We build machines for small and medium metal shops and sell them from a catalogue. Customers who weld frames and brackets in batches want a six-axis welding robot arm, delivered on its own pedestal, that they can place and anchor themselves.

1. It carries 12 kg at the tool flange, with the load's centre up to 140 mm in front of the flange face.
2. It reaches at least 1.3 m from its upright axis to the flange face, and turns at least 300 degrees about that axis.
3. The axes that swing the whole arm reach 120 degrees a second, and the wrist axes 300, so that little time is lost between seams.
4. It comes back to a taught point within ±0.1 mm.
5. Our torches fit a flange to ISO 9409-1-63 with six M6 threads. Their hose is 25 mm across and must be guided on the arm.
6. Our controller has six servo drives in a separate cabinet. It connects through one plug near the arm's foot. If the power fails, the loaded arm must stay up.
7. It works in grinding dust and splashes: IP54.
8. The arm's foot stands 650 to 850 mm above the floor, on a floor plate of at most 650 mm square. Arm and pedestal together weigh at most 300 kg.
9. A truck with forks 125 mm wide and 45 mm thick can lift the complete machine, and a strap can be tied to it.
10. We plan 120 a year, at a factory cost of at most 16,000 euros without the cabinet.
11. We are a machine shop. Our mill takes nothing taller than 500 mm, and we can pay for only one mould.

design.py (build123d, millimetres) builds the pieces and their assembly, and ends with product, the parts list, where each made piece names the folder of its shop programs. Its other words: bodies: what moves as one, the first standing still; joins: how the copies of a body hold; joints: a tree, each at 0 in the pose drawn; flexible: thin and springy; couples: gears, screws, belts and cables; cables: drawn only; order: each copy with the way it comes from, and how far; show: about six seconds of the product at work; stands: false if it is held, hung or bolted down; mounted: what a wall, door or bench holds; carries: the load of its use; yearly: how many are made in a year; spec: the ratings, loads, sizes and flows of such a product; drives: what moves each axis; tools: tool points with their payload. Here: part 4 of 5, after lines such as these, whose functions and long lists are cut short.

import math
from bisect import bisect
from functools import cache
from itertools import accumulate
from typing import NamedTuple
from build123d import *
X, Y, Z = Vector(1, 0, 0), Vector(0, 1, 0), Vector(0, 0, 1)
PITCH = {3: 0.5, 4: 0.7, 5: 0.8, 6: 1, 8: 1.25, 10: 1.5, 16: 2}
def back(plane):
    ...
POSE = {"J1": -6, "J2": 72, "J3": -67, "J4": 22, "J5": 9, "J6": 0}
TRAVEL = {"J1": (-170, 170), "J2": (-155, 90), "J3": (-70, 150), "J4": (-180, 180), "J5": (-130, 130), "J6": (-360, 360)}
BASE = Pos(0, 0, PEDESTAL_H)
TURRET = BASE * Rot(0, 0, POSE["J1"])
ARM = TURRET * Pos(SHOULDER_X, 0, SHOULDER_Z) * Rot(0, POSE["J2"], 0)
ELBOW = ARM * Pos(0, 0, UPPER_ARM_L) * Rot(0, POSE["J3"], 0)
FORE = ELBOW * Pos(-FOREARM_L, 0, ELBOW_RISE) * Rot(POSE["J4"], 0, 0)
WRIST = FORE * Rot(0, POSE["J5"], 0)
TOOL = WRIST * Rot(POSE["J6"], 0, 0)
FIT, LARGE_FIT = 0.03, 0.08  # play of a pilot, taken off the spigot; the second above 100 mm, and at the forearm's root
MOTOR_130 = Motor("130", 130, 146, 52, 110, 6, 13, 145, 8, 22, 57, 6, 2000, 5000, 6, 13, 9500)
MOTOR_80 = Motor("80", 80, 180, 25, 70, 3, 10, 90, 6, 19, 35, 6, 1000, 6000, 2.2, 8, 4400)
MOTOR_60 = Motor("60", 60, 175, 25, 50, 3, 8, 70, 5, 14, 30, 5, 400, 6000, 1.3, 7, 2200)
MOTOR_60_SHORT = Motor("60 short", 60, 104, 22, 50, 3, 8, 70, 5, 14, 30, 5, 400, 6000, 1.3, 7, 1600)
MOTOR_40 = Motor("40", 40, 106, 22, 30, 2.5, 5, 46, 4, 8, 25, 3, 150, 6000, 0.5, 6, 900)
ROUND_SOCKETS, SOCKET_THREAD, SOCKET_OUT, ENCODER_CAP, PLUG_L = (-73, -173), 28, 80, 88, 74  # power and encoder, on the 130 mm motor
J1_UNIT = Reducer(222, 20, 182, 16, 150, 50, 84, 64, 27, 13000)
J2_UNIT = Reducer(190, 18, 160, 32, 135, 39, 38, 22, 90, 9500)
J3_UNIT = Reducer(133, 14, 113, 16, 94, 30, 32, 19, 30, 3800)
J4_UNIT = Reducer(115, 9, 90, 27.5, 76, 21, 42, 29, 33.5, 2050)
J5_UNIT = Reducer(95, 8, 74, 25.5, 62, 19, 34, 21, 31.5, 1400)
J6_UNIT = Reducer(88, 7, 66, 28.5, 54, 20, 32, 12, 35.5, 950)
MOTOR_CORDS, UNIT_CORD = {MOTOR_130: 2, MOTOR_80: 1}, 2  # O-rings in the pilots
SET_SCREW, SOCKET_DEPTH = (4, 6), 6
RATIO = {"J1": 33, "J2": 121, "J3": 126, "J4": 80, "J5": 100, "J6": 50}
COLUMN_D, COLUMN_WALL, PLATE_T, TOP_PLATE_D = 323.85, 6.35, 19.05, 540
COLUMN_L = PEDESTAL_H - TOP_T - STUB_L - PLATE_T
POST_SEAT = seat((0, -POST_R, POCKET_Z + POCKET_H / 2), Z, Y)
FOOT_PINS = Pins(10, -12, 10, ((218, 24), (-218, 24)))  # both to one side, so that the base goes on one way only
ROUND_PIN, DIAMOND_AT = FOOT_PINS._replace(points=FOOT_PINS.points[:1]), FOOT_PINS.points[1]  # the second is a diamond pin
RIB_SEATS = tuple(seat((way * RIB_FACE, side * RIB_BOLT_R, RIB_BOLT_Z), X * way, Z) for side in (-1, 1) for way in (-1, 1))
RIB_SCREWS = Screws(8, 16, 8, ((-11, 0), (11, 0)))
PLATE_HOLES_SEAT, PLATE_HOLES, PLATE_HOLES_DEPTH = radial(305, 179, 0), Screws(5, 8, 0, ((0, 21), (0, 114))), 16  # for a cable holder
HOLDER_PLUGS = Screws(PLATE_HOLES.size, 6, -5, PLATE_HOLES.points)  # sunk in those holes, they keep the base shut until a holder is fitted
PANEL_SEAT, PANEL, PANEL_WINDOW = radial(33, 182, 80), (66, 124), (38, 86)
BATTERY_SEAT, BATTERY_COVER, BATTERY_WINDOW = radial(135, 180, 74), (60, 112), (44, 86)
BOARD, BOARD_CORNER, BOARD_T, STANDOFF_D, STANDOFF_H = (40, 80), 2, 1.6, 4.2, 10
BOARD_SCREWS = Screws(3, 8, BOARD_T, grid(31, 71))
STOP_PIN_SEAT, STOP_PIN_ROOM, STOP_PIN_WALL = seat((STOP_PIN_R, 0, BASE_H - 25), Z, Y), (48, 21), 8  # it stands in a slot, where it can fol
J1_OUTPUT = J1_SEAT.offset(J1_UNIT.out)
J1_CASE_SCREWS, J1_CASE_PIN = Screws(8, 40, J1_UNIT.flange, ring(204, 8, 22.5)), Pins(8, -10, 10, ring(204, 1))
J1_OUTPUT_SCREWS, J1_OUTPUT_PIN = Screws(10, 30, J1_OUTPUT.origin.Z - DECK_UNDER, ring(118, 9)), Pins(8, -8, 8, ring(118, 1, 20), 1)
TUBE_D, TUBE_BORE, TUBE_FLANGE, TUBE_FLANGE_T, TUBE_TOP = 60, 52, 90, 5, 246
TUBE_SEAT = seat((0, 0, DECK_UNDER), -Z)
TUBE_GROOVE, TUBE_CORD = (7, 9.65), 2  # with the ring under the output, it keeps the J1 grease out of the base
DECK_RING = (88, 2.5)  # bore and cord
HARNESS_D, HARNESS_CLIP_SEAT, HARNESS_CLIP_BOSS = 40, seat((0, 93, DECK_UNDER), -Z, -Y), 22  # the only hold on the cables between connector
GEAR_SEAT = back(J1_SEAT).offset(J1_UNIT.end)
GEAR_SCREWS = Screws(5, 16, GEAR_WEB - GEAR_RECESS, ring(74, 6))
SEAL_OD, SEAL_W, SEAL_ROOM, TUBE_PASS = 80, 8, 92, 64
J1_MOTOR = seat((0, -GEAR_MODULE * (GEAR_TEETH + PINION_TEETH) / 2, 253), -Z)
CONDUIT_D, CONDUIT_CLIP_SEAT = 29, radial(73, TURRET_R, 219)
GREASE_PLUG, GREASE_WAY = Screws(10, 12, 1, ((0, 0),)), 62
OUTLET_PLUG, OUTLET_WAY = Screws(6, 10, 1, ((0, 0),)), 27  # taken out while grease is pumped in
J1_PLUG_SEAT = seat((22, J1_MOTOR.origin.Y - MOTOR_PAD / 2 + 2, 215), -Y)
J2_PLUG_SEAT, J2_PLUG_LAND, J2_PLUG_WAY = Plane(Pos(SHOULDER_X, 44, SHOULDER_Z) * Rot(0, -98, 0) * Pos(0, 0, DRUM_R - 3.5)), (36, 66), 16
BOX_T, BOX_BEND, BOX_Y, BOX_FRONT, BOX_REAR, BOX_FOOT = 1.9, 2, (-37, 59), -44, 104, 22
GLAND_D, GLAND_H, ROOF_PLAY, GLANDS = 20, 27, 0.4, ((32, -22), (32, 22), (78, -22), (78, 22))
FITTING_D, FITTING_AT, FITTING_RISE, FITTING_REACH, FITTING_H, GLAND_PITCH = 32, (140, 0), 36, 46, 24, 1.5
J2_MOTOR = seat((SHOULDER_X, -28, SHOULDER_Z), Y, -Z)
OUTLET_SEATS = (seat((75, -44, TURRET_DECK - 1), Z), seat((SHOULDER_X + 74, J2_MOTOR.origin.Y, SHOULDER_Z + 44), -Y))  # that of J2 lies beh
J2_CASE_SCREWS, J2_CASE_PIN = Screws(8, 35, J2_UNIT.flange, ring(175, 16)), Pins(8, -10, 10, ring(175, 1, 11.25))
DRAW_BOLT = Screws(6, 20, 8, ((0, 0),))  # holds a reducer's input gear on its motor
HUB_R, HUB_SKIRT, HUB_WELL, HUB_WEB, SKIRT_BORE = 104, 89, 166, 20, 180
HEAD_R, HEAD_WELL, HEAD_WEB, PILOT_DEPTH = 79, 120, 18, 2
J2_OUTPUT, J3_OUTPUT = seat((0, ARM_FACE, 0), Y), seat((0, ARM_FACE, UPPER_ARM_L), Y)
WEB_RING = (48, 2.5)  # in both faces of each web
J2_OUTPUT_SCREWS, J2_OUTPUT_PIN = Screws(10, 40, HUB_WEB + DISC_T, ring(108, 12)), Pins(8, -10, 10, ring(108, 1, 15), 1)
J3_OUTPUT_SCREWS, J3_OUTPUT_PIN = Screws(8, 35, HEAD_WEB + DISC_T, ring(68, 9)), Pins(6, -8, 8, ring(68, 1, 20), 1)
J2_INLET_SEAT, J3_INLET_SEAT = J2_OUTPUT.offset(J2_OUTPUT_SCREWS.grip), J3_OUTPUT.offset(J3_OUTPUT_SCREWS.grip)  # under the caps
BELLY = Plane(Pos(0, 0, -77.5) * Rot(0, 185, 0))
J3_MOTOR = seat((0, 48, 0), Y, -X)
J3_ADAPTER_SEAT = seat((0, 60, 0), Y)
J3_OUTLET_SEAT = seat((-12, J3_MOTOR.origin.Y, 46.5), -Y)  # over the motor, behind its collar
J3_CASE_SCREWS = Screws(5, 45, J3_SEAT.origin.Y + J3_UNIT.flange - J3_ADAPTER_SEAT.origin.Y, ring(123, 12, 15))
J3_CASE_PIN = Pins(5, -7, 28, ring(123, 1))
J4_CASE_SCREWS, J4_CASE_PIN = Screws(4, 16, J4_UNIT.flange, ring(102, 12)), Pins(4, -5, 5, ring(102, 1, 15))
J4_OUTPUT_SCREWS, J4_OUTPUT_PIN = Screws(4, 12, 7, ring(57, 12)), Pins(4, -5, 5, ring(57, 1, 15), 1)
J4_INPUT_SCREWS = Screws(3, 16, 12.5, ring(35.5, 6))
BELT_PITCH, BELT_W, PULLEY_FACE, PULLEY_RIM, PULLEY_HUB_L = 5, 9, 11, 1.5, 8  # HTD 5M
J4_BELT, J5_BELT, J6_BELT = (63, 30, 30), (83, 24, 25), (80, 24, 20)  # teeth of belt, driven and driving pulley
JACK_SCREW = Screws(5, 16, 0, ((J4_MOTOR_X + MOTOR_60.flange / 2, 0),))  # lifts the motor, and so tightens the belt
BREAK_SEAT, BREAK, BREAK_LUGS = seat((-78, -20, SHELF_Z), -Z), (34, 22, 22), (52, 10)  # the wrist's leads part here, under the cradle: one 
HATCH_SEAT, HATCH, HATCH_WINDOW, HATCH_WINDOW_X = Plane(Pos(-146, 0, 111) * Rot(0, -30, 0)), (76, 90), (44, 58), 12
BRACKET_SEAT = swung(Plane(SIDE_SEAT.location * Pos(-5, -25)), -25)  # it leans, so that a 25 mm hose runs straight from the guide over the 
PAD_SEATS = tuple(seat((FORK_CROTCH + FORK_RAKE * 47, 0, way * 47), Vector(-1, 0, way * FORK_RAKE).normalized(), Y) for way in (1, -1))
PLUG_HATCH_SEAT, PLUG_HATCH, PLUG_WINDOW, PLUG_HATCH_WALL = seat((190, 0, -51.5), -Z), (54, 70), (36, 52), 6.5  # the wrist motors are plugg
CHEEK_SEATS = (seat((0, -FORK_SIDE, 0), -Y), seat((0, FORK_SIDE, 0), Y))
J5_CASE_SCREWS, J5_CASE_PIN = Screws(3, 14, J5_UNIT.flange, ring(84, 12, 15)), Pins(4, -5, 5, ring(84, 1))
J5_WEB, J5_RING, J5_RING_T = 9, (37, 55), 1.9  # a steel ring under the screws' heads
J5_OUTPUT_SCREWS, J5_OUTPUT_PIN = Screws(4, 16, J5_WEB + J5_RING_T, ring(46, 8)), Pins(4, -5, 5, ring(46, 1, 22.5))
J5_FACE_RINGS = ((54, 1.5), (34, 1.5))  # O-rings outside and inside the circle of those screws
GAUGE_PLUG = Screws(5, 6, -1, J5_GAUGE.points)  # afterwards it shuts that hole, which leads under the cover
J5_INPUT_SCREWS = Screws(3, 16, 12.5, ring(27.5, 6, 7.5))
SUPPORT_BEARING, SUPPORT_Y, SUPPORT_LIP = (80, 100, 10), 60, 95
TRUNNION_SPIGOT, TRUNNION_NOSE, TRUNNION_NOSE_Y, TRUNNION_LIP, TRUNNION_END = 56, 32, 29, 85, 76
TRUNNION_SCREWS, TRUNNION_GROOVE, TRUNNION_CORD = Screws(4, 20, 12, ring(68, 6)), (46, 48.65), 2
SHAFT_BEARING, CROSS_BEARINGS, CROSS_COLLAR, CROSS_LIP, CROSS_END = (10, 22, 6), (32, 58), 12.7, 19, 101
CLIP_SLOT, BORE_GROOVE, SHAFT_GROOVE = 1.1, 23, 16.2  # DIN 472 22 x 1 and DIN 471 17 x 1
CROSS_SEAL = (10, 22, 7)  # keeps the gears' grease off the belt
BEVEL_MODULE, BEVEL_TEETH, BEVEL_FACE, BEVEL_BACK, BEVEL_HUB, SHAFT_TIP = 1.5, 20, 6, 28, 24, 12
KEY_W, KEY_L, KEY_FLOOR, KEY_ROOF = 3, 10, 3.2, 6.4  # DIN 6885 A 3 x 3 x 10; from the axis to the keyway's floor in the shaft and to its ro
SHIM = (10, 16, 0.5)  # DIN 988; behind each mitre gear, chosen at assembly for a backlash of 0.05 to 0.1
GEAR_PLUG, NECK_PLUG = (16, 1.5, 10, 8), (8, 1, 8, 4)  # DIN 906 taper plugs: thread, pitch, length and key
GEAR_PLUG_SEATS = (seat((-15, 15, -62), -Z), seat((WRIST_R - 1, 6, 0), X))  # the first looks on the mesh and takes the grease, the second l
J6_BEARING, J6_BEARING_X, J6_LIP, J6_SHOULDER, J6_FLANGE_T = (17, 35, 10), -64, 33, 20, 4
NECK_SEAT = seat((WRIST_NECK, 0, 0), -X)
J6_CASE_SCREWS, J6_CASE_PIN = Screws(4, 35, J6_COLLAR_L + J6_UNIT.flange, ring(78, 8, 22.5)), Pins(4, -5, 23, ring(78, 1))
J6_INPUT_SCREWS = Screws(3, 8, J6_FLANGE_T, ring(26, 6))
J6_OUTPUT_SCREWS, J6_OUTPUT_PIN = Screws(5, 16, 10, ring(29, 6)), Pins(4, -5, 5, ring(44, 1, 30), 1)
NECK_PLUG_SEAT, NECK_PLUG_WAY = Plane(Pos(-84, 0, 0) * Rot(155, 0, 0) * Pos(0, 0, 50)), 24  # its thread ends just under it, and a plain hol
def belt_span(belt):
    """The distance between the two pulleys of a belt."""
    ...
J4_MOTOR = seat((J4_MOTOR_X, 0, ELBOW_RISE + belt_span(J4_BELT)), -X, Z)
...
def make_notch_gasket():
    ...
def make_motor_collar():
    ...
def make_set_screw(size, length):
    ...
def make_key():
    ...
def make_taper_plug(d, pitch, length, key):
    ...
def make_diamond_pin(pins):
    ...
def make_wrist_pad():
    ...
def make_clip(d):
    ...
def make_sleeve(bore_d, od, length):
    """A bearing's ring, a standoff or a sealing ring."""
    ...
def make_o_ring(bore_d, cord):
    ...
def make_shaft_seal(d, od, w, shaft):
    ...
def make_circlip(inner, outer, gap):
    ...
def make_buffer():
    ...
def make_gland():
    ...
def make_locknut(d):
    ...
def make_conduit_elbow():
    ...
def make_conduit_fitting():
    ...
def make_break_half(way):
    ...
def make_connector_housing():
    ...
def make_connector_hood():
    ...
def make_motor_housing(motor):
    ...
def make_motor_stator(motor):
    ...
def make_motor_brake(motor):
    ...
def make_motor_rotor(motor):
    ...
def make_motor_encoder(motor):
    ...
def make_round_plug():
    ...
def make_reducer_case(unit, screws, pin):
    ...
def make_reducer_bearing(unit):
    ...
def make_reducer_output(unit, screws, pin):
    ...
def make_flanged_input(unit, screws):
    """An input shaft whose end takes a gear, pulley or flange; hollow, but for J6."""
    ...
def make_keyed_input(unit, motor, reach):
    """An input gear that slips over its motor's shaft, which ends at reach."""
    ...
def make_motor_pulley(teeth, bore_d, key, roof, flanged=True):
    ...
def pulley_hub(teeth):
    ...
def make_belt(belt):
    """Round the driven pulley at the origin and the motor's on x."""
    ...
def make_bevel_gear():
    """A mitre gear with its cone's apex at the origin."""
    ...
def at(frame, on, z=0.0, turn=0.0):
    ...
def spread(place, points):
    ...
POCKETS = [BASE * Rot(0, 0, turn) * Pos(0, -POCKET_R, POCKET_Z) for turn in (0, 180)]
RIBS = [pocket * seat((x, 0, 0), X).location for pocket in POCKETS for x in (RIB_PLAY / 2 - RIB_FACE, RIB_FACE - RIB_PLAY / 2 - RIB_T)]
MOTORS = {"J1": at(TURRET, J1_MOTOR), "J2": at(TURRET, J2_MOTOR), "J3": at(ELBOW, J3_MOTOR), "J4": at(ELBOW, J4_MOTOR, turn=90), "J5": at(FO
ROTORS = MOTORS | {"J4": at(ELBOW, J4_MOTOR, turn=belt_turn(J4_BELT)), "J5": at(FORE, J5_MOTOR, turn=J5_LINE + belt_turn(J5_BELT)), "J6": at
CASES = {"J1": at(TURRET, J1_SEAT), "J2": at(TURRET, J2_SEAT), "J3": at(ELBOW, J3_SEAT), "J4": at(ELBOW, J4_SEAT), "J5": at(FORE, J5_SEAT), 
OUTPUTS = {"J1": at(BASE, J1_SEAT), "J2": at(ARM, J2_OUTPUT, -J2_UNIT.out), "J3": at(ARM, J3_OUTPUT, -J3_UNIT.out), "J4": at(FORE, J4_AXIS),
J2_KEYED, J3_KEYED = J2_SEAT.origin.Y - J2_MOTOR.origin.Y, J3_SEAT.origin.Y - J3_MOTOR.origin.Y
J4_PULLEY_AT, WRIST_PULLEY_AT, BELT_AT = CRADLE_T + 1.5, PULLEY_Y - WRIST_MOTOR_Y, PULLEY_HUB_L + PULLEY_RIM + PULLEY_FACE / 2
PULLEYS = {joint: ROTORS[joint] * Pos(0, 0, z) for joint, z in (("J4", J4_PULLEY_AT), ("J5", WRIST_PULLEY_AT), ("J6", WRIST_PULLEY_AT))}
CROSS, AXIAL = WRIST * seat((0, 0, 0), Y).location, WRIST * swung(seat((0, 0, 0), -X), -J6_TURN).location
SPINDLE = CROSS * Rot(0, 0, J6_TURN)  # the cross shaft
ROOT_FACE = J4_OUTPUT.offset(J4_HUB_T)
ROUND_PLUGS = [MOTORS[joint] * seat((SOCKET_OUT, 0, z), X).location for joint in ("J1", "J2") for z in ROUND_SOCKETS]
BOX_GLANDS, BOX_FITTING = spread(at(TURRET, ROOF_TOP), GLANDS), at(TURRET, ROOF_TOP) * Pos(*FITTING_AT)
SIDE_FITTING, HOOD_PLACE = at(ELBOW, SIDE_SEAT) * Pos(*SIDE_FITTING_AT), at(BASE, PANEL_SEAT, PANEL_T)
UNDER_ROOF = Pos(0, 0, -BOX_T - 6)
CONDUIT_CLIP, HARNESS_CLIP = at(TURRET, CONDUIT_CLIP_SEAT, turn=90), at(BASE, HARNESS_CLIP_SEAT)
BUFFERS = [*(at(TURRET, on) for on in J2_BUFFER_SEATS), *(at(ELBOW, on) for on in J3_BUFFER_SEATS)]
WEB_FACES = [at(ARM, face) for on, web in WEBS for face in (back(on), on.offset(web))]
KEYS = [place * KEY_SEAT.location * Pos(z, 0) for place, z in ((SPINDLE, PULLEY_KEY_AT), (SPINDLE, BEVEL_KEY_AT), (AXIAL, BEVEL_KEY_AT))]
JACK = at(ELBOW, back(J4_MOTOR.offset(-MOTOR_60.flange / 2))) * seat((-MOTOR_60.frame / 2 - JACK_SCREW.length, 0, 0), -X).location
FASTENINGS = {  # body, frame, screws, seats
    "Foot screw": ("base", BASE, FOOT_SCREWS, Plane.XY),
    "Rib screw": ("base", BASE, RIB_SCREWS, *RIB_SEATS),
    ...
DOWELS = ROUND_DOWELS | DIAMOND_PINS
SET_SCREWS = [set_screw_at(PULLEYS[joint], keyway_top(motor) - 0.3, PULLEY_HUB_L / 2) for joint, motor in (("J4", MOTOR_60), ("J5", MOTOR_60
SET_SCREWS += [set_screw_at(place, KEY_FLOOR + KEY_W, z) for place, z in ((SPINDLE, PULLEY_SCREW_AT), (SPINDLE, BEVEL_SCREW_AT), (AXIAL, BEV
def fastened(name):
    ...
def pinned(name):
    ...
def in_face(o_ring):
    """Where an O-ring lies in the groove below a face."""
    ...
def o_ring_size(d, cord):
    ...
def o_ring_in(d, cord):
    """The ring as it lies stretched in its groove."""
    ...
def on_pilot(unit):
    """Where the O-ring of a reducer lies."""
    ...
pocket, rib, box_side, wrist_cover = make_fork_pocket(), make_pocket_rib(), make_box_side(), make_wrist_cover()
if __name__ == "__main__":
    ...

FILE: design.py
    housing_130, stator_130, rotor_130, brake_130, encoder_130 = (f(MOTOR_130) for f in (make_motor_housing, make_motor_stator, make_motor_rotor, make_motor_brake, make_motor_encoder))
    plug, gland, gland_nut, buffer, bevel = make_round_plug(), make_gland(), make_locknut(GLAND_D), make_buffer(), make_bevel_gear()
    key, shim, gear_plug, pad, web_ring = make_key(), make_sleeve(*SHIM), make_taper_plug(*GEAR_PLUG), make_wrist_pad(), make_o_ring(*WEB_RING)
    standoff, set_screw, motor_ring = make_sleeve(3, STANDOFF_D, STANDOFF_H), make_set_screw(*SET_SCREW), o_ring_in(MOTOR_130.pilot, 2)
    plug_ring, outlet_ring = (make_sleeve(screws.size + 0.2, screws.size + 4, screws.grip) for screws in (GREASE_PLUG, OUTLET_PLUG))
    inner_6900, outer_6900 = make_sleeve(SHAFT_BEARING[0], 13.8, SHAFT_BEARING[2]), make_sleeve(13.9, *SHAFT_BEARING[1:])
    assembly = Compound(children=[
        Location((0, 0, 0)) * make_pedestal_foot(),  # Pedestal foot-1
        Location((0, 0, PLATE_T)) * make_pedestal_column(),  # Pedestal column-1
        Location((0, 0, PLATE_T + COLUMN_L)) * make_pedestal_neck(),  # Pedestal neck-1
        BASE * make_pedestal_top(),  # Pedestal top-1
        BASE * Pos(*DIAMOND_AT) * make_diamond_pin(FOOT_PINS),  # Diamond pin-1
        *[place * pocket for place in POCKETS],  # Fork pocket
        *[place * rib for place in RIBS],  # Pocket rib
        at(BASE, POST_SEAT) * make_lashing_post(),  # Lashing post-1
        BASE * make_base(),  # Base-1
        *[place * make_set_screw(HOLDER_PLUGS.size, HOLDER_PLUGS.length) for place in spread(at(BASE, PLATE_HOLES_SEAT, HOLDER_PLUGS.grip), HOLDER_PLUGS.points)],  # Holder plug
        at(BASE, PANEL_SEAT) * make_connector_plate(),  # Connector plate-1
        HOOD_PLACE * make_connector_housing(),  # Connector housing-1
        HOOD_PLACE * make_connector_hood(),  # Connector hood-1
        at(BASE, BATTERY_SEAT) * make_battery_cover(),  # Battery cover-1
        *[place * standoff for place in spread(at(BASE, BOARD_SEAT, -STANDOFF_H), BOARD_SCREWS.points)],  # Standoff
        at(BASE, BOARD_SEAT) * make_battery_board(),  # Battery board-1
        at(BASE, back(TUBE_SEAT)) * make_cable_tube(),  # Cable tube-1
        at(BASE, back(TUBE_SEAT), sum(TUBE_GROOVE) / 2) * o_ring_in(TUBE_D, TUBE_CORD),  # Tube O-ring-1
        at(BASE, back(J1_OUTPUT)) * in_face(DECK_RING) * make_o_ring(*DECK_RING),  # Deck O-ring-1
        HARNESS_CLIP * make_clip(HARNESS_D),  # Harness clip-1
        at(BASE, STOP_PIN_SEAT) * make_stop_pin(),  # Stop pin-1
        *[place * buffer for place in BUFFERS],  # Buffer
        TURRET * make_turret(),  # Turret-1
        CASES["J1"] * make_reducer_case(J1_UNIT, J1_CASE_SCREWS, J1_CASE_PIN),  # J1 reducer case-1
        CASES["J1"] * make_reducer_bearing(J1_UNIT),  # J1 reducer bearing-1
        CASES["J1"] * make_flanged_input(J1_UNIT, GEAR_SCREWS),  # J1 reducer input-1
        OUTPUTS["J1"] * make_reducer_output(J1_UNIT, J1_OUTPUT_SCREWS, J1_OUTPUT_PIN),  # J1 reducer output-1
        CASES["J1"] * on_pilot(J1_UNIT) * o_ring_in(J1_UNIT.body, UNIT_CORD),  # J1 reducer O-ring-1
        at(TURRET, GEAR_SEAT) * make_centre_gear(),  # Centre gear-1
        MOTORS["J1"] * make_pinion(),  # Pinion-1
        at(TURRET, J1_MOTOR, PINION_END) * make_end_washer(),  # End washer-1
        at(TURRET, back(DECK)) * make_shaft_seal(TUBE_D, SEAL_OD, SEAL_W, TUBE_D - FIT),  # Tube seal-1
        *[MOTORS[joint] * housing_130 for joint in ("J1", "J2")],  # Servo 130 housing
        *[MOTORS[joint] * stator_130 for joint in ("J1", "J2")],  # Servo 130 stator
        *[ROTORS[joint] * rotor_130 for joint in ("J1", "J2")],  # Servo 130 rotor
        *[MOTORS[joint] * brake_130 for joint in ("J1", "J2")],  # Servo 130 brake
        *[MOTORS[joint] * encoder_130 for joint in ("J1", "J2")],  # Servo 130 encoder
        *[MOTORS[joint] * Pos(0, 0, MOTOR_130.pilot_h / 2) * motor_ring for joint in ("J1", "J2")],  # Servo 130 O-ring
        *[place * plug for place in ROUND_PLUGS],  # Motor plug
        *[at(TURRET, on) * plug_ring for on in (J1_PLUG_SEAT, J2_PLUG_SEAT)],  # Plug ring
        *[at(TURRET, on) * outlet_ring for on in OUTLET_SEATS],  # Outlet ring
        TURRET * make_cable_box(),  # Cable box-1
        *[at(TURRET, SIDEWAYS, -y) * box_side for y in (BOX_Y[0] + BOX_T, BOX_Y[1])],  # Box side
        *[place * gland for place in BOX_GLANDS],  # Gland
        *[place * UNDER_ROOF * gland_nut for place in BOX_GLANDS],  # Gland nut
        BOX_FITTING * make_conduit_elbow(),  # Conduit elbow-1
        BOX_FITTING * UNDER_ROOF * make_locknut(FITTING_D),  # Conduit nut-1

        CONDUIT_CLIP * make_clip(CONDUIT_D),  # Conduit clip-1
        CASES["J2"] * make_reducer_case(J2_UNIT, J2_CASE_SCREWS, J2_CASE_PIN),  # J2 reducer case-1
        CASES["J2"] * make_reducer_bearing(J2_UNIT),  # J2 reducer bearing-1
        at(TURRET, J2_MOTOR, J2_KEYED) * make_keyed_input(J2_UNIT, MOTOR_130, MOTOR_130.shaft_l - J2_KEYED),  # J2 reducer input-1
        OUTPUTS["J2"] * make_reducer_output(J2_UNIT, J2_OUTPUT_SCREWS, J2_OUTPUT_PIN),  # J2 reducer output-1
        CASES["J2"] * on_pilot(J2_UNIT) * o_ring_in(J2_UNIT.body, UNIT_CORD),  # J2 reducer O-ring-1
        ARM * make_upper_arm(),  # Upper arm-1
        *[place * in_face(WEB_RING) * web_ring for place in WEB_FACES],  # Web O-ring
        at(ARM, J2_OUTPUT, HUB_WEB) * make_hub_disc(),  # Hub disc-1
        at(ARM, J3_OUTPUT, HEAD_WEB) * make_head_disc(),  # Head disc-1
        at(ARM, J2_INLET_SEAT) * outlet_ring,  # J2 plug ring-1
        *[place * outlet_ring for place in (at(ARM, J3_INLET_SEAT), at(ELBOW, J3_OUTLET_SEAT))],  # J3 plug ring
        at(ARM, HUB_CAP_SEAT) * make_hub_cap(),  # Hub cap-1
        at(ARM, HEAD_CAP_SEAT) * make_head_cap(),  # Head cap-1
        at(ARM, STOP_SEAT) * make_shoulder_stop(),  # Shoulder stop-1
        at(ARM, ELBOW_STOP_SEAT) * make_elbow_stop(),  # Elbow stop-1
        ELBOW * make_elbow_housing(),  # Elbow housing-1
        at(ELBOW, J3_ADAPTER_SEAT) * make_j3_adapter(),  # J3 adapter-1
        CASES["J3"] * make_reducer_case(J3_UNIT, J3_CASE_SCREWS, J3_CASE_PIN),  # J3 reducer case-1
        CASES["J3"] * make_reducer_bearing(J3_UNIT),  # J3 reducer bearing-1
        at(ELBOW, J3_MOTOR, J3_KEYED) * make_keyed_input(J3_UNIT, MOTOR_80, MOTOR_80.shaft_l - J3_KEYED),  # J3 reducer input-1
        OUTPUTS["J3"] * make_reducer_output(J3_UNIT, J3_OUTPUT_SCREWS, J3_OUTPUT_PIN),  # J3 reducer output-1
        CASES["J3"] * on_pilot(J3_UNIT) * o_ring_in(J3_UNIT.body, UNIT_CORD),  # J3 reducer O-ring-1
        MOTORS["J3"] * make_motor_housing(MOTOR_80),  # Servo 80 housing-1
        MOTORS["J3"] * make_motor_stator(MOTOR_80),  # Servo 80 stator-1
        ROTORS["J3"] * make_motor_rotor(MOTOR_80),  # Servo 80 rotor-1
        MOTORS["J3"] * make_motor_brake(MOTOR_80),  # Servo 80 brake-1
        MOTORS["J3"] * make_motor_encoder(MOTOR_80),  # Servo 80 encoder-1
        MOTORS["J3"] * Pos(0, 0, MOTOR_80.pilot_h / 2) * o_ring_in(MOTOR_80.pilot, 1),  # Servo 80 O-ring-1
        ELBOW * make_motor_collar(),  # Motor collar-1
        ELBOW * make_notch_liner(),  # Notch liner-1
        at(ELBOW, GASKET_SEAT) * make_notch_gasket(),  # Notch gasket-1
        ELBOW * make_belly_pan(),  # Belly pan-1
        ELBOW * make_hatch(),  # Hatch-1
        at(ELBOW, BRACKET_SEAT) * make_hose_bracket(),  # Hose bracket-1
        at(ELBOW, GUIDE_SEAT) * make_hose_guide(),  # Hose guide-1
        SIDE_FITTING * make_conduit_fitting(),  # Conduit fitting-1
        ELBOW * make_j4_cradle(),  # J4 cradle-1
        at(ELBOW, NUT_SEAT) * make_nut_plate(),  # Nut plate-1
        JACK * make_set_screw(JACK_SCREW.size, JACK_SCREW.length),  # Jack screw-1
        at(ELBOW, BREAK_SEAT) * make_break_half(-1),  # Wrist socket-1
        at(ELBOW, BREAK_SEAT) * make_break_half(1),  # Wrist plug-1
        MOTORS["J4"] * make_motor_housing(MOTOR_60),  # Servo 60 housing-1
        MOTORS["J4"] * make_motor_stator(MOTOR_60),  # Servo 60 stator-1
        ROTORS["J4"] * make_motor_rotor(MOTOR_60),  # Servo 60 rotor-1
        MOTORS["J4"] * make_motor_brake(MOTOR_60),  # Servo 60 brake-1
        MOTORS["J4"] * make_motor_encoder(MOTOR_60),  # Servo 60 encoder-1
        PULLEYS["J4"] * make_motor_pulley(J4_BELT[2], MOTOR_60.shaft, MOTOR_60.key, keyway_top(MOTOR_60)),  # J4 motor pulley-1
        at(ELBOW, J4_MOTOR, J4_PULLEY_AT + BELT_AT) * Pos(-belt_span(J4_BELT), 0, 0) * make_belt(J4_BELT),  # J4 belt-1
        at(ELBOW, J4_INPUT) * make_j4_pulley(),  # J4 pulley-1
        CASES["J4"] * make_reducer_case(J4_UNIT, J4_CASE_SCREWS, J4_CASE_PIN),  # J4 reducer case-1
        CASES["J4"] * make_reducer_bearing(J4_UNIT),  # J4 reducer bearing-1
        CASES["J4"] * make_flanged_input(J4_UNIT, J4_INPUT_SCREWS),  # J4 reducer input-1
        OUTPUTS["J4"] * make_reducer_output(J4_UNIT, J4_OUTPUT_SCREWS, J4_OUTPUT_PIN),  # J4 reducer output-1
        at(FORE, J4_OUTPUT) * make_j4_hub(),  # J4 hub-1
        at(FORE, back(J4_OUTPUT), -LINER_SEAT) * make_cable_liner(),  # Cable liner-1
        at(FORE, ROOT_FACE) * make_root_ring(),  # Root ring-1
        FORE * make_forearm(),  # Forearm-1
        at(FORE, PLUG_HATCH_SEAT) * make_plug_hatch(),  # Plug hatch-1
        at(FORE, CHEEK_SEATS[1], GAUGE_PLUG.grip) * Pos(*GAUGE_PLUG.points[0]) * make_set_screw(GAUGE_PLUG.size, GAUGE_PLUG.length),  # Gauge plug-1
        *[at(FORE, on) * pad for on in PAD_SEATS],  # Wrist pad
        *[at(FORE, on) * wrist_cover for on in CHEEK_SEATS],  # Wrist cover
        MOTORS["J5"] * make_j5_motor_plate(),  # J5 motor plate-1
        MOTORS["J5"] * make_motor_housing(MOTOR_60_SHORT),  # Servo 60 short housing-1
        MOTORS["J5"] * make_motor_stator(MOTOR_60_SHORT),  # Servo 60 short stator-1
        ROTORS["J5"] * make_motor_rotor(MOTOR_60_SHORT),  # Servo 60 short rotor-1
        MOTORS["J5"] * make_motor_brake(MOTOR_60_SHORT),  # Servo 60 short brake-1
        MOTORS["J5"] * make_motor_encoder(MOTOR_60_SHORT),  # Servo 60 short encoder-1
        PULLEYS["J5"] * make_motor_pulley(J5_BELT[2], MOTOR_60_SHORT.shaft, MOTOR_60_SHORT.key, keyway_top(MOTOR_60_SHORT)),  # J5 motor pulley-1
        MOTORS["J6"] * make_motor_plate(),  # Motor plate-1
        MOTORS["J6"] * make_motor_housing(MOTOR_40),  # Servo 40 housing-1
        MOTORS["J6"] * make_motor_stator(MOTOR_40),  # Servo 40 stator-1
        ROTORS["J6"] * make_motor_rotor(MOTOR_40),  # Servo 40 rotor-1
        MOTORS["J6"] * make_motor_brake(MOTOR_40),  # Servo 40 brake-1
        MOTORS["J6"] * make_motor_encoder(MOTOR_40),  # Servo 40 encoder-1
        PULLEYS["J6"] * make_motor_pulley(J6_BELT[2], MOTOR_40.shaft, MOTOR_40.key, keyway_top(MOTOR_40), flanged=False),  # Wrist motor pulley-1
        at(FORE, J5_MOTOR, WRIST_PULLEY_AT + BELT_AT, J5_LINE) * Pos(-belt_span(J5_BELT), 0, 0) * make_belt(J5_BELT),  # J5 belt-1
        at(FORE, J6_MOTOR, WRIST_PULLEY_AT + BELT_AT, J6_LINE) * Pos(-belt_span(J6_BELT), 0, 0) * make_belt(J6_BELT),  # J6 belt-1
        at(FORE, J5_INPUT) * make_j5_pulley(),  # J5 pulley-1
        CASES["J5"] * make_reducer_case(J5_UNIT, J5_CASE_SCREWS, J5_CASE_PIN),  # J5 reducer case-1
        CASES["J5"] * make_reducer_bearing(J5_UNIT),  # J5 reducer bearing-1
        CASES["J5"] * Rot(0, 0, -J5_LINE) * make_flanged_input(J5_UNIT, J5_INPUT_SCREWS),  # J5 reducer input-1
        OUTPUTS["J5"] * make_reducer_output(J5_UNIT, J5_OUTPUT_SCREWS, J5_OUTPUT_PIN),  # J5 reducer output-1
        WRIST * make_wrist_body(),  # Wrist body-1
        at(WRIST, J5_OUTPUT, J5_WEB) * make_j5_ring(),  # J5 ring-1
        at(WRIST, back(J5_OUTPUT)) * in_face(J5_FACE_RINGS[0]) * make_o_ring(*J5_FACE_RINGS[0]),  # J5 outer O-ring-1
        at(WRIST, back(J5_OUTPUT)) * in_face(J5_FACE_RINGS[1]) * make_o_ring(*J5_FACE_RINGS[1]),  # J5 inner O-ring-1
        *[at(WRIST, on) * gear_plug for on in GEAR_PLUG_SEATS],  # Gear plug
        at(WRIST, NECK_PLUG_SEAT) * make_taper_plug(*NECK_PLUG),  # Neck plug-1
        CROSS * make_trunnion(),  # Trunnion-1
        CROSS * Pos(0, 0, sum(TRUNNION_GROOVE) / 2) * o_ring_in(TRUNNION_SPIGOT, TRUNNION_CORD),  # Trunnion O-ring-1
        CROSS * back(Plane.XY.offset(TRUNNION_END)).location * make_shaft_seal(*CROSS_SEAL, JOURNAL),  # Cross seal-1
        CROSS * Pos(0, 0, SUPPORT_Y) * make_sleeve(SUPPORT_BEARING[0], 89.9, SUPPORT_BEARING[2]),  # Support bearing inner ring-1
        CROSS * Pos(0, 0, SUPPORT_Y) * make_sleeve(90.1, *SUPPORT_BEARING[1:]),  # Support bearing outer ring-1
        SPINDLE * make_cross_shaft(),  # Cross shaft-1
        *[CROSS * Pos(0, 0, y) * inner_6900 for y in CROSS_BEARINGS],  # Cross bearing inner ring
        *[CROSS * Pos(0, 0, y) * outer_6900 for y in CROSS_BEARINGS],  # Cross bearing outer ring
        CROSS * Pos(0, 0, CLIP_Y) * make_circlip(18, BORE_GROOVE, 5),  # Bore circlip-1
        SPINDLE * Pos(0, 0, PULLEY_Y) * make_motor_pulley(J6_BELT[1], SHAFT_BEARING[0], KEY_W, KEY_ROOF),  # Cross pulley-1
        *[place * bevel for place in (SPINDLE, AXIAL)],  # Bevel gear
        CROSS * make_gear_spacer(),  # Gear spacer-1
        *[place * Pos(0, 0, BEVEL_BACK) * shim for place in (CROSS, AXIAL)],  # Gear shim
        *[place * key for place in KEYS],  # Key
        *[place * set_screw for place in SET_SCREWS],  # Set screw
        AXIAL * make_j6_shaft(),  # J6 shaft-1
        AXIAL * Pos(0, 0, J6_CLIP) * make_sleeve(J6_BEARING[0], 22.8, J6_BEARING[2]),  # J6 bearing inner ring-1
        AXIAL * Pos(0, 0, J6_CLIP) * make_sleeve(22.9, *J6_BEARING[1:]),  # J6 bearing outer ring-1
        AXIAL * Pos(0, 0, J6_CLIP - 1) * make_circlip(SHAFT_GROOVE, 20.4, 3.3),  # Shaft circlip-1
        at(WRIST, NECK_SEAT) * make_j6_collar(),  # J6 collar-1
        CASES["J6"] * make_reducer_case(J6_UNIT, J6_CASE_SCREWS, J6_CASE_PIN),  # J6 reducer case-1
        CASES["J6"] * make_reducer_bearing(J6_UNIT),  # J6 reducer bearing-1
        CASES["J6"] * Rot(0, 0, -J6_TURN) * make_flanged_input(J6_UNIT, J6_INPUT_SCREWS),  # J6 reducer input-1
        OUTPUTS["J6"] * make_reducer_output(J6_UNIT, J6_OUTPUT_SCREWS, J6_OUTPUT_PIN),  # J6 reducer output-1
        CASES["J6"] * on_pilot(J6_UNIT) * o_ring_in(J6_UNIT.body, UNIT_CORD),  # J6 reducer O-ring-1
        at(TOOL, J6_OUTPUT) * make_tool_flange(),  # Tool flange-1
        *fastened("Foot screw"),  # Foot screw
        *fastened("Rib screw"),  # Rib screw
        *fastened("Earth screw"),  # Earth screw
        *fastened("Harness clip screw"),  # Harness clip screw
        *fastened("Panel screw"),  # Panel screw
        *fastened("Socket screw"),  # Socket screw
        *fastened("Battery cover screw"),  # Battery cover screw
        *fastened("Board screw"),  # Board screw
        *fastened("Tube screw"),  # Tube screw
        *fastened("J1 output screw"),  # J1 output screw
        *fastened("J1 case screw"),  # J1 case screw
        *fastened("J2 case screw"),  # J2 case screw
        *fastened("Servo 130 screw"),  # Servo 130 screw
        *fastened("Box screw"),  # Box screw
        *fastened("Conduit clip screw"),  # Conduit clip screw
        *fastened("Grease plug"),  # Grease plug
        *fastened("Outlet plug"),  # Outlet plug
        *fastened("Gear screw"),  # Gear screw
        *fastened("Pinion screw"),  # Pinion screw
        *fastened("J2 draw bolt"),  # J2 draw bolt
        *fastened("J2 output screw"),  # J2 output screw
        *fastened("J3 output screw"),  # J3 output screw
        *fastened("J2 inlet plug"),  # J2 inlet plug
        *fastened("J3 inlet plug"),  # J3 inlet plug
        *fastened("Hub cap screw"),  # Hub cap screw
        *fastened("Head cap screw"),  # Head cap screw
        *fastened("Shoulder stop screw"),  # Shoulder stop screw
        *fastened("Elbow stop screw"),  # Elbow stop screw
        *fastened("J3 case screw"),  # J3 case screw
        *fastened("J3 outlet plug"),  # J3 outlet plug
        *fastened("J4 case screw"),  # J4 case screw
        *fastened("Servo 80 screw"),  # Servo 80 screw
        *fastened("Servo 60 screw"),  # Servo 60 screw
        *fastened("Cradle screw"),  # Cradle screw
        *fastened("Wrist socket screw"),  # Wrist socket screw
        *fastened("Notch screw"),  # Notch screw
        *fastened("Collar screw"),  # Collar screw
        *fastened("Pan screw"),  # Pan screw
        *fastened("Pan rear screw"),  # Pan rear screw
        *fastened("Hatch screw"),  # Hatch screw
        *fastened("Mount screw"),  # Mount screw
        *fastened("Bracket screw"),  # Bracket screw
        *fastened("Guide screw"),  # Guide screw
        *fastened("J3 draw bolt"),  # J3 draw bolt
        *fastened("J4 pulley screw"),  # J4 pulley screw
        *fastened("J4 output screw"),  # J4 output screw
        *fastened("Root screw"),  # Root screw
        *fastened("Forearm screw"),  # Forearm screw
        *fastened("Rail screw"),  # Rail screw
        *fastened("Blanking screw"),  # Blanking screw
        *fastened("Cheek screw"),  # Cheek screw
        *fastened("Plug hatch screw"),  # Plug hatch screw
        *fastened("Cover screw"),  # Cover screw
        *fastened("J5 case screw"),  # J5 case screw
        *fastened("J5 motor screw"),  # J5 motor screw
        *fastened("J5 motor plate screw"),  # J5 motor plate screw
        *fastened("Servo 40 screw"),  # Servo 40 screw
        *fastened("Motor plate screw"),  # Motor plate screw
        *fastened("J5 pulley screw"),  # J5 pulley screw
        *fastened("J5 output screw"),  # J5 output screw
        *fastened("Trunnion screw"),  # Trunnion screw
        *fastened("J6 case screw"),  # J6 case screw
        *fastened("J6 shaft screw"),  # J6 shaft screw
        *fastened("Flange screw"),  # Flange screw
        *pinned("Foot dowel"),  # Foot dowel
        *pinned("J1 output dowel"),  # J1 output dowel
        *pinned("J1 case dowel"),  # J1 case dowel
        *pinned("J2 case dowel"),  # J2 case dowel
        *pinned("J2 output dowel"),  # J2 output dowel
        *pinned("J3 output dowel"),  # J3 output dowel
        *pinned("Dowel"),  # Dowel
        *pinned("J3 case dowel"),  # J3 case dowel
        *pinned("J4 case dowel"),  # J4 case dowel
        *pinned("J4 output dowel"),  # J4 output dowel
        *pinned("Root dowel"),  # Root dowel
        *pinned("Forearm dowel"),  # Forearm dowel
        *pinned("J5 case dowel"),  # J5 case dowel
        *pinned("J5 output dowel"),  # J5 output dowel
        *pinned("J6 case dowel"),  # J6 case dowel
        *pinned("Flange dowel"),  # Flange dowel
    ])


# ---- The product

YELLOW, BLACK, DARK = "#f5b800 paint", "#141414 paint", "#34363a paint"
A356, AL, S235 = "aluminium A356", "aluminium 6061-T6", "mild steel S235"
MADE = {  # material, finish
    "Pedestal foot": (S235, BLACK), "Pedestal column": (S235, BLACK), "Pedestal top": (S235, BLACK),
    "Fork pocket": (S235, BLACK), "Pocket rib": (S235, BLACK), "Lashing post": (S235, BLACK),
    "Base": ("ductile iron", BLACK), "Connector plate": (S235, BLACK), "Battery cover": (S235, BLACK), "Battery board": ("FR4", "green plastic"), "Cable tube": ("steel C45", "steel"),
    "Turret": (A356, YELLOW), "Centre gear": ("case-hardening steel 16MnCr5", "steel"), "Pinion": ("case-hardening steel 16MnCr5", "steel"), "End washer": (S235, "zinc steel"),
    "Cable box": (S235, BLACK), "Box side": (S235, BLACK),
    "Upper arm": (A356, BLACK), "Hub cap": (S235, BLACK), "Head cap": (S235, BLACK), "Shoulder stop": (AL, DARK), "Elbow stop": (AL, DARK),
    "Elbow housing": (A356, YELLOW), "J3 adapter": (AL, BLACK), "Motor collar": ("PA12", "black plastic"), "Notch liner": ("PA12", "black plastic"), "Belly pan": ("PA12", "black plastic"), "Hatch": ("PA12", YELLOW),
    "Hose bracket": (S235, BLACK), "Hose guide": ("acetal (POM)", "black plastic"), "J4 cradle": (AL, BLACK), "Nut plate": (S235, "zinc steel"), "J4 pulley": (AL, "aluminium"), "J4 hub": (AL, BLACK), "Cable liner": ("acetal (POM)", "white plastic"),
    "Root ring": (AL, BLACK), "Forearm": (A356, BLACK), "Wrist cover": ("ASA", "#f5b800 plastic"), "Motor plate": (S235, "zinc steel"), "J5 pulley": (AL, "aluminium"),
    "Wrist body": (A356, YELLOW), "Trunnion": (AL, "aluminium"), "Cross shaft": ("steel C45", "steel"), "J6 shaft": ("steel C45", "steel"), "J6 collar": (AL, BLACK), "Tool flange": ("stainless steel 304", "stainless steel"),
    "Hub disc": ("steel C45", "zinc steel"), "Head disc": ("steel C45", "zinc steel"), "J5 ring": ("steel C45", "steel"), "Gear spacer": ("steel C45", "steel"), "Plug hatch": (S235, BLACK),
    "Pedestal neck": (S235, BLACK), "Stop pin": (S235, "zinc steel"), "J5 motor plate": (S235, "zinc steel"), "Notch gasket": ("foam", "black rubber"),
}
SERVOS = {"J1": (MOTOR_130, 1), "J2": (MOTOR_130, 2), "J3": (MOTOR_80, 1), "J4": (MOTOR_60, 1), "J5": (MOTOR_60_SHORT, 1), "J6": (MOTOR_40, 1)}
SERVO_PARTS = {"housing": (0.27, "aluminium", BLACK), "stator": (0.35, "steel", "copper"), "rotor": (0.22, "steel", "steel"), "brake": (0.12, "steel", "zinc steel"), "encoder": (0.04, "aluminium", BLACK)}  # share of the mass
UNITS = {  # unit, kind, screws of output and input
    "J1": (J1_UNIT, "hollow cycloidal", J1_OUTPUT_SCREWS, GEAR_SCREWS), "J2": (J2_UNIT, "cycloidal", J2_OUTPUT_SCREWS, None), "J3": (J3_UNIT, "cycloidal", J3_OUTPUT_SCREWS, None),
    "J4": (J4_UNIT, "size 25 hollow strain wave", J4_OUTPUT_SCREWS, J4_INPUT_SCREWS), "J5": (J5_UNIT, "size 20 high-torque hollow strain wave", J5_OUTPUT_SCREWS, J5_INPUT_SCREWS),
    "J6": (J6_UNIT, "size 17 strain wave", J6_OUTPUT_SCREWS, J6_INPUT_SCREWS)}
UNIT_PARTS = {"case": (0.5, 0.7), "bearing": (0.06, 0.03), "output": (0.38, 0.21), "input": (0.06, 0.06)}  # share of the mass, cycloidal and strain wave
RATING = {"J1": (490, 1225, 150), "J2": (600, 1500, 150), "J3": (245, 612, 170), "J4": (63, 137, 375), "J5": (52, 107, 375), "J6": (16, 34, 600)}  # N m rated and peak, degrees a second
# Load limit: 12 kg with its centre at most 140 mm off the flange; that asks 39 N m of J5, and 138 of the 258 N m of tilt that the J4 bearing allows.
# The ratings are the reducers'. Through belt and gear, at 65%, the J5 motor gives 79 N m for good, and the J6 motor 18.
# In moves and in every safety stop the controller ramps: stretched and so loaded, J1 and J2 gain or lose 4.5 rad/s2 at most (less if J3 moves too), which makes 243 N m of tilt and 65 N m at J5.
# Only a mains failure drops the brakes at speed. They are sized for that: the J2 brake holds 726 N m against 473, and stops the falling arm with 3.5 to 6 rad/s2, 251 N m of tilt and 73 N m at J5 at most.


def xyz(vector):
    return [round(v, 6) + 0.0 for v in vector]


def spot(place, *point):
    return xyz((place * Pos(*point)).position if point else place.position)


def heading(place, way=Z):
    return xyz((Location((0, 0, 0), place.orientation) * Pos(way.normalized())).position)


def thread(d, start, end, male=False, pitch=None):
    return {"male": male, "d": d, "pitch": pitch or PITCH[d], "from": list(start), "to": list(end)}


def tapped(screws, on, depth):
    return [thread(screws.size, spot(on.location, *p, 0), spot(on.location, *p, -depth)) for p in screws.points]


def bought(name, material, finish, grams=None, *threads):
    return {"bought": name, "material": material, "finish": finish} | ({"grams": round(grams, 1)} if grams else {}) | ({"threads": list(threads)} if threads else {})


def servo_pieces(motor):
    name = f"AC servo motor, frame {motor.frame}, {motor.watts} W, 3000 rpm rated, {motor.rpm} at most, with 24 V brake of {motor.brake} N m, thermal protector and absolute encoder"
    socket = lambda z: [thread(SOCKET_THREAD, (SOCKET_OUT - 12, 0, z), (SOCKET_OUT, 0, z), True, 1.5)] if motor == MOTOR_130 else []
    threads = {"housing": socket(ROUND_SOCKETS[0]), "encoder": socket(ROUND_SOCKETS[1]), "rotor": tapped(DRAW_BOLT, Plane.XY.offset(motor.shaft_l), 16) if motor in MOTOR_CORDS else []}
    return {f"Servo {motor.name} {part}": bought(name, material, finish, share * motor.grams, *threads.get(part, [])) for part, (share, material, finish) in SERVO_PARTS.items()}


def reducer_pieces(joint):
    unit, kind, output, driven = UNITS[joint]
    name = f"{kind} reducer with main bearing, {RATIO[joint]} to 1"
    threads = {"output": tapped(output, Plane.XY.offset(unit.out), output.thread + 1), "input": tapped(driven, back(Plane.XY).offset(unit.end), driven.thread) if driven else []}
    return {f"{joint} reducer {part}": bought(name, "steel", "blackened steel" if part == "case" else "steel", share["wave" in kind] * unit.grams, *threads.get(part, []))
            for part, share in UNIT_PARTS.items()}


def pulley_piece(teeth, bore_d, tip, rims="flanged"):
    return bought(f"timing pulley HTD 5M, {teeth} teeth, 9 mm belt, {rims}, bore {bore_d} with keyway", "aluminium", "aluminium", None, thread(4, (tip, 0, PULLEY_HUB_L / 2), (pulley_hub(teeth) / 2, 0, PULLEY_HUB_L / 2)))


def belt_piece(belt):
    return bought(f"timing belt HTD 5M, {BELT_W} wide, endless, {belt[0] * BELT_PITCH} long", "rubber", "black rubber") | {"flexible": True}


def o_ring_piece(d, cord):
    return bought("O-ring {} x {}, NBR".format(*o_ring_size(d, cord)), "rubber NBR", "black rubber")


def taper_plug_piece(d, pitch, length, key):
    return bought(f"taper screw plug DIN906 M{d}x{pitch}, steel, hexagon socket {key}", "steel", "zinc steel", None, thread(d, (0, 0, 0), (0, 0, -length), True, pitch))


def diamond_pin_piece(pins):
    return bought(f"diamond locating pin {pins.d} x {pins.head}, with a slip-fit shank {pins.shank} long, hardened", "steel", "ground steel")


def gland_thread(d, z0, z1, male):
    return thread(d, (0, 0, z0), (0, 0, z1), male, GLAND_PITCH)


def copies(name, count=1):
    return [f"{name}-{k + 1}" for k in range(count)]


def ones(*names):
    return [f"{name}-1" for name in names]

def screws_of(name):
    _, _, screws, *seats = FASTENINGS[name]
    return copies(name, len(screws.points) * len(seats))


def dowels_of(name):
    return copies(name, len(DOWELS[name][2].points))


def servo(joint, parts=SERVO_PARTS):
    motor, copy = SERVOS[joint]
    return [f"Servo {motor.name} {part}-{copy}" for part in parts]


def reducer(joint, parts=UNIT_PARTS):
    return [f"{joint} reducer {part}-1" for part in parts]


def fixed_parts(*joints):
    """What of a drive doesn't turn in its link."""
    return [name for joint in joints for name in servo(joint, ("housing", "stator", "brake", "encoder"))]


def case_of(joint):
    return reducer(joint, ("case", "bearing"))


def rotor_of(joint):
    return servo(joint, ("rotor",))


POCKET_SCREWS = screws_of("Rib screw")[:4]  # they hold the pocket that has the post
BODIES = {
    "base": ones("Pedestal foot", "Base", "J1 reducer output"),
    "post pocket": [*ones("Fork pocket", "Lashing post"), *copies("Pocket rib", 2)],
    **{name: [name] for name in POCKET_SCREWS},
    "turret": [*ones("Turret", "J1 reducer O-ring", "J2 reducer O-ring", "Tube seal", "Cable box", "Conduit elbow", "Conduit nut", "Conduit clip"), *copies("Buffer", 2), *case_of("J1"), *case_of("J2"), *fixed_parts("J1", "J2"),
               *copies("Servo 130 O-ring", 2), *copies("Motor plug", 4), *copies("Box side", 2), *copies("Gland", 4), *copies("Gland nut", 4), *copies("Plug ring", 2), *copies("Outlet ring", 2)],
    "J1 input": ones("J1 reducer input", "Centre gear"),
    "J1 rotor": [*rotor_of("J1"), *ones("Pinion", "End washer")],
    "J2 rotor": [*rotor_of("J2"), "J2 reducer input-1"],
    "upper arm": [*ones("Upper arm", "J2 reducer output", "J3 reducer output", "Hub cap", "Head cap", "Shoulder stop", "Elbow stop", "Hub disc", "Head disc", "J2 plug ring", "J3 plug ring"), *copies("Web O-ring", 4)],
    "elbow": [*ones("Elbow housing", "J3 adapter", "J3 reducer O-ring", "Servo 80 O-ring", "Motor collar", "Notch liner", "Belly pan", "Hatch", "Hose bracket", "Hose guide", "Conduit fitting", "J4 cradle", "J4 belt"),
              *ones("Nut plate", "Jack screw", "Notch gasket", "Wrist socket", "Wrist plug"), "J3 plug ring-2", "Buffer-3", "Buffer-4", *case_of("J3"), *case_of("J4"), *fixed_parts("J3", "J4")],
    "J3 rotor": [*rotor_of("J3"), "J3 reducer input-1"],
    "J4 rotor": [*rotor_of("J4"), *ones("J4 motor pulley", "Set screw")],
    "J4 input": ones("J4 reducer input", "J4 pulley"),
    "forearm": [*ones("Forearm", "J4 reducer output", "J4 hub", "Cable liner", "Root ring", "J5 belt", "J6 belt", "Support bearing outer ring"), *copies("Wrist cover", 2),
                *ones("J5 motor plate", "Motor plate", "Plug hatch", "Gauge plug"), *copies("Wrist pad", 2), *case_of("J5"), *fixed_parts("J5", "J6")],
    "J5 rotor": [*rotor_of("J5"), "J5 motor pulley-1", "Set screw-2"],
    "J6 rotor": [*rotor_of("J6"), "Wrist motor pulley-1", "Set screw-3"],
    "J5 input": ones("J5 reducer input", "J5 pulley"),
    "wrist": [*ones("Wrist body", "J5 reducer output", "Neck plug", "Trunnion", "Support bearing inner ring", "Bore circlip", "J6 bearing outer ring", "J6 collar"), *copies("Cross bearing outer ring", 2), *case_of("J6"),
              *ones("J5 ring", "J5 outer O-ring", "J5 inner O-ring", "J6 reducer O-ring", "Trunnion O-ring", "Cross seal"), *copies("Gear plug", 2)],
    "cross shaft": [*ones("Cross shaft", "Cross pulley", "Bevel gear", "Gear spacer", "Gear shim"), *copies("Cross bearing inner ring", 2), *copies("Key", 2), "Set screw-4", "Set screw-5"],
    "J6 input": [*ones("J6 reducer input", "J6 shaft", "J6 bearing inner ring", "Shaft circlip"), "Bevel gear-2", "Gear shim-2", "Key-3", "Set screw-6"],
    "flange": ones("Tool flange", "J6 reducer output"),
}


POCKET_TURNS, POCKET_WAY = 360 * math.ceil((RIB_SCREWS.length - RIB_SCREWS.grip) / PITCH[RIB_SCREWS.size] + 1), 250
POCKET_LOOSE = dict.fromkeys(POCKET_SCREWS, POCKET_TURNS)


def pocket_joints():
    """The pockets are transport fittings. The one with the post stands in the J2 motor's way, so it is unscrewed and drawn off before the arm works."""
    places = [place for on in RIB_SEATS[:2] for place in spread(at(BASE, on), RIB_SCREWS.points)]
    screws = [{"name": name, "type": "screw", "on": "post pocket", "moves": name, "at": spot(place), "axis": heading(place), "pitch": PITCH[RIB_SCREWS.size], "range": [0, POCKET_TURNS], "comes_out": True}
              for name, place in zip(POCKET_SCREWS, places)]
    return [{"name": "post pocket", "type": "slide", "on": "base", "moves": "post pocket", "at": spot(POCKETS[0]), "axis": [0, -1, 0], "range": [0, POCKET_WAY], "comes_out": True, "after": POCKET_LOOSE}, *screws]


def hinge(name, on, moves, place, way=Z):
    span = {"range": [end - POSE[name] for end in TRAVEL[name]]} if name in TRAVEL else {}
    lifted = {"after": {"J3": 45}} if name in ("J4", "J5") else {}
    unpacked = {"after": POCKET_LOOSE | {"post pocket": POCKET_WAY}} if name == "J1" else {}
    return {"name": name, "type": "hinge", "on": on, "moves": moves, "at": spot(place), "axis": heading(place, way)} | span | lifted | unpacked


def geared(follower, joint, sign, driven="output"):
    return {"follows": follower, "drive": joint, "ratio": sign * RATIO[joint], "between": reducer(joint, ("input", driven)), "unit": True}


def put(names, place=Location(), way=Z, travel=60):
    return {"put": [names] if isinstance(names, str) else names, "from": heading(place, way), "travel": travel}


def shifted(names, frame, *moves):
    """A step of several straight moves, from the place outward."""
    return {"put": names, "path": [[move.length * v for v in heading(frame, move)] for move in moves]}


def first(names):
    return {"put": [names] if isinstance(names, str) else names}


def laid(name, how="wound"):
    """An endless belt is slipped over its pulleys and an O-ring is stretched over its pilot"""
    return {"put": [name], "in_place": how}


def group(name, *steps):
    return {"group": name, "steps": [step for entry in steps for step in (entry if isinstance(entry, list) else [entry])]}


def screwed(name, travel=60, only=None):
    """A step for each seat of a set of screws."""
    _, frame, screws, *seats = FASTENINGS[name]
    count = len(screws.points)
    return [put(screws_of(name)[k * count:(k + 1) * count], at(frame, on), Z, travel) for k, on in enumerate(seats) if only in (None, k)]


def screwed_aside(name, lift):
    """Screws that lie under or along something: each comes from the side, then goes in."""
    _, frame, screws, on = FASTENINGS[name]
    place = at(frame, on)
    return [{"put": [copy], "path": [[lift * v for v in heading(place)], [200 * v for v in heading(place, Vector(p))]]} for copy, p in zip(screws_of(name), screws.points)]


def ringed(name, ring_name):
    """Plugs, each after its sealing ring."""
    _, frame, _, *seats = FASTENINGS[name]
    return [put(copy, at(frame, on), Z, 30) for copy, on in zip(copies(ring_name, len(seats)), seats)] + screwed(name, 30)


def doweled(name):
    _, frame, pins, on, _ = DOWELS[name]
    return put(dowels_of(name), at(frame, on), -pins.side * Z, 50)


def buffer_in(number):
    return put(f"Buffer-{number}", BUFFERS[number - 1])


def key_in(number):
    return put(f"Key-{number}", KEYS[number - 1], Z, 20)


def set_screw_in(number):
    return put(f"Set screw-{number}", SET_SCREWS[number - 1], Z, 40)


def pocket_steps(k):
    post = [put("Lashing post-1")] if k == 0 else []
    return [group(f"pocket {k + 1}", first(f"Fork pocket-{k + 1}"), put(f"Pocket rib-{2 * k + 1}", POCKETS[k], -X, 80), put(f"Pocket rib-{2 * k + 2}", POCKETS[k], X, 80), post),
            put(f"@pocket {k + 1}", POCKETS[k], -Y, 120), *screwed("Rib screw", 30, 2 * k), *screwed("Rib screw", 30, 2 * k + 1)]


def wrist_motor_steps(joint, plate, screw, pulley, set_screw):
    """One screw, left loose, holds the plate while the belt goes on and the motor is drawn back; then the others go in, and all are tightened."""
    place, (started, *rest) = MOTORS[joint], screws_of(f"{plate} screw")
    return [group(f"{joint} motor", first(servo(joint)), put(f"{plate}-1", place), screwed(screw, 130), put(f"{pulley}-1", place), set_screw_in(set_screw)),
            put(f"@{joint} motor", place, Z, 140), put(started, place, Z, 40), laid(f"{joint} belt-1"), put(rest, place, Z, 40)]


def j4_motor_steps():
    """Two screws, left loose, hold the motor while the jack tightens the belt; then the others go in, and a long key tightens all four through the open notch."""
    screws = screws_of("Servo 60 screw")
    return [group("J4 motor", first("J4 cradle-1"), put(servo("J4"), ELBOW, X), put("Nut plate-1", ELBOW, -X), put(screws[::2], ELBOW, X, 220), put("J4 motor pulley-1", ELBOW, -X), set_screw_in(1)),
            put("@J4 motor", ELBOW, X, 260), *screwed("Cradle screw", 110), laid("J4 belt-1"), put("Jack screw-1", JACK, Z, 160), put(screws[1::2], ELBOW, X, 220)]


ORDER = group(
    "robot",
    first("Pedestal foot-1"), put("Pedestal column-1"), group("pedestal head", first("Pedestal neck-1"), put("Pedestal top-1")), put("@pedestal head"), doweled("Foot dowel"), put("Diamond pin-1"),
    group("J1",
          first("Base-1"), doweled("J1 output dowel"), put("Stop pin-1", travel=70), put("Deck O-ring-1"),
          group("turret",
                first("Turret-1"), put("Tube seal-1", travel=260), doweled("J1 case dowel"),
                group("J1 reducer", first(reducer("J1")), laid("J1 reducer O-ring-1", "opened"), put("Centre gear-1"), screwed("Gear screw")),
                put("@J1 reducer", way=-Z, travel=90), screwed("J1 case screw", 80)),
          put("@turret"), screwed("J1 output screw", 140),
          group("tube", first("Cable tube-1"), laid("Tube O-ring-1", "opened")), put("@tube", way=-Z, travel=260), screwed("Tube screw", 130),
          put("Harness clip-1", way=-Z, travel=130), screwed("Harness clip screw", 130)),
    put("@J1"), screwed_aside("Foot screw", 40), screwed("Earth screw"), put(copies("Holder plug", 2), at(BASE, PLATE_HOLES_SEAT)),
    group("J1 motor", first(servo("J1")), laid("Servo 130 O-ring-1", "opened"), put("Pinion-1", way=-Z), put("End washer-1", way=-Z), screwed("Pinion screw")),
    put("@J1 motor", travel=100), screwed("Servo 130 screw", 240, 0),
    group("J2 motor", first(servo("J2")), laid("Servo 130 O-ring-2", "opened")), put("@J2 motor", TURRET, -Y, 100), screwed("Servo 130 screw", 220, 1),
    doweled("J2 case dowel"), group("J2 reducer", first(reducer("J2")), laid("J2 reducer O-ring-1", "opened")), put("@J2 reducer", TURRET, Y, 130), screwed("J2 case screw"), screwed("J2 draw bolt", 120),
    buffer_in(1), buffer_in(2), ringed("Grease plug", "Plug ring"), ringed("Outlet plug", "Outlet ring"), put("Conduit clip-1", CONDUIT_CLIP), screwed("Conduit clip screw"),
    group("box", first("Cable box-1"), put("Box side-1", TURRET, -Y), put("Box side-2", TURRET, Y), put(copies("Gland", 4), BOX_FITTING), put("Conduit elbow-1", BOX_FITTING),
          [put(name, BOX_FITTING, -Z, 10) for name in (*copies("Gland nut", 4), "Conduit nut-1")]),
    shifted(["@box"], TURRET, 10 * Z, 20 * X, 200 * Z), screwed("Box screw", 200),
    put(copies("Motor plug", 4)[:2], ROUND_PLUGS[0], Z, 30), put(copies("Motor plug", 4)[2:], ROUND_PLUGS[2], Z, 30),
    group("upper arm", first("Upper arm-1"), doweled("J2 output dowel"), doweled("J3 output dowel"), doweled("Dowel"), put("Shoulder stop-1", ARM, -Y), screwed("Shoulder stop screw"), put("Elbow stop-1", ARM, -Y), screwed("Elbow stop screw"),
          [put(name, place) for name, place in zip(copies("Web O-ring", 4), WEB_FACES)]),
    put("@upper arm", ARM, Y), put("Hub disc-1", ARM, Y), screwed("J2 output screw", 120), put("J2 plug ring-1", ARM, Y), screwed("J2 inlet plug"), put("Hub cap-1", ARM, Y), screwed("Hub cap screw"),
    group("elbow",
          first("Elbow housing-1"), doweled("J3 case dowel"), doweled("J4 case dowel"),
          group("J3 drive", first("J3 adapter-1"), group("J3 motor", first(servo("J3")), laid("Servo 80 O-ring-1", "opened")), put("@J3 motor", ELBOW, -Y), screwed("Servo 80 screw", 230),
                group("J3 reducer", first(reducer("J3")), laid("J3 reducer O-ring-1", "opened")), put("@J3 reducer", ELBOW, Y, 80), screwed("J3 draw bolt"),
                put("J3 plug ring-2", ELBOW, -Y, 30), screwed("J3 outlet plug", 30)),
          put("@J3 drive", ELBOW, Y, 280), screwed("J3 case screw", 80), put("Motor collar-1", ELBOW, -Y, 120), screwed("Collar screw", 120),
          group("J4 reducer", first(reducer("J4")), put("J4 pulley-1", ELBOW, X), screwed("J4 pulley screw")), put("@J4 reducer", ELBOW, -X, 110), screwed("J4 case screw"),
          group("hub", first("J4 hub-1"), doweled("J4 output dowel"), doweled("Root dowel")), put("@hub", ELBOW, -X), screwed("J4 output screw"), put("Cable liner-1", ELBOW, -X, 110),
          j4_motor_steps(), put("Conduit fitting-1", ELBOW, Y),
          shifted(ones("Wrist socket", "Wrist plug"), ELBOW, -30 * Z, -BREAK_SEAT.origin.Y * Y, -130 * Z), screwed("Wrist socket screw", 160),
          laid("Notch gasket-1", "opened"), put("Notch liner-1", ELBOW, X, 130), screwed("Notch screw", 80),  # the leads are drawn in and plugged before it
          put("Hatch-1", at(ELBOW, HATCH_SEAT)), screwed("Hatch screw"), put("Belly pan-1", at(ELBOW, BELLY)), screwed("Pan screw"), screwed("Pan rear screw"), screwed("Mount screw"), buffer_in(3), buffer_in(4),
          group("bracket", first("Hose bracket-1"), put("Hose guide-1", at(ELBOW, GUIDE_SEAT), -Z), screwed("Guide screw")), put("@bracket", ELBOW, Y), screwed("Bracket screw", 40),
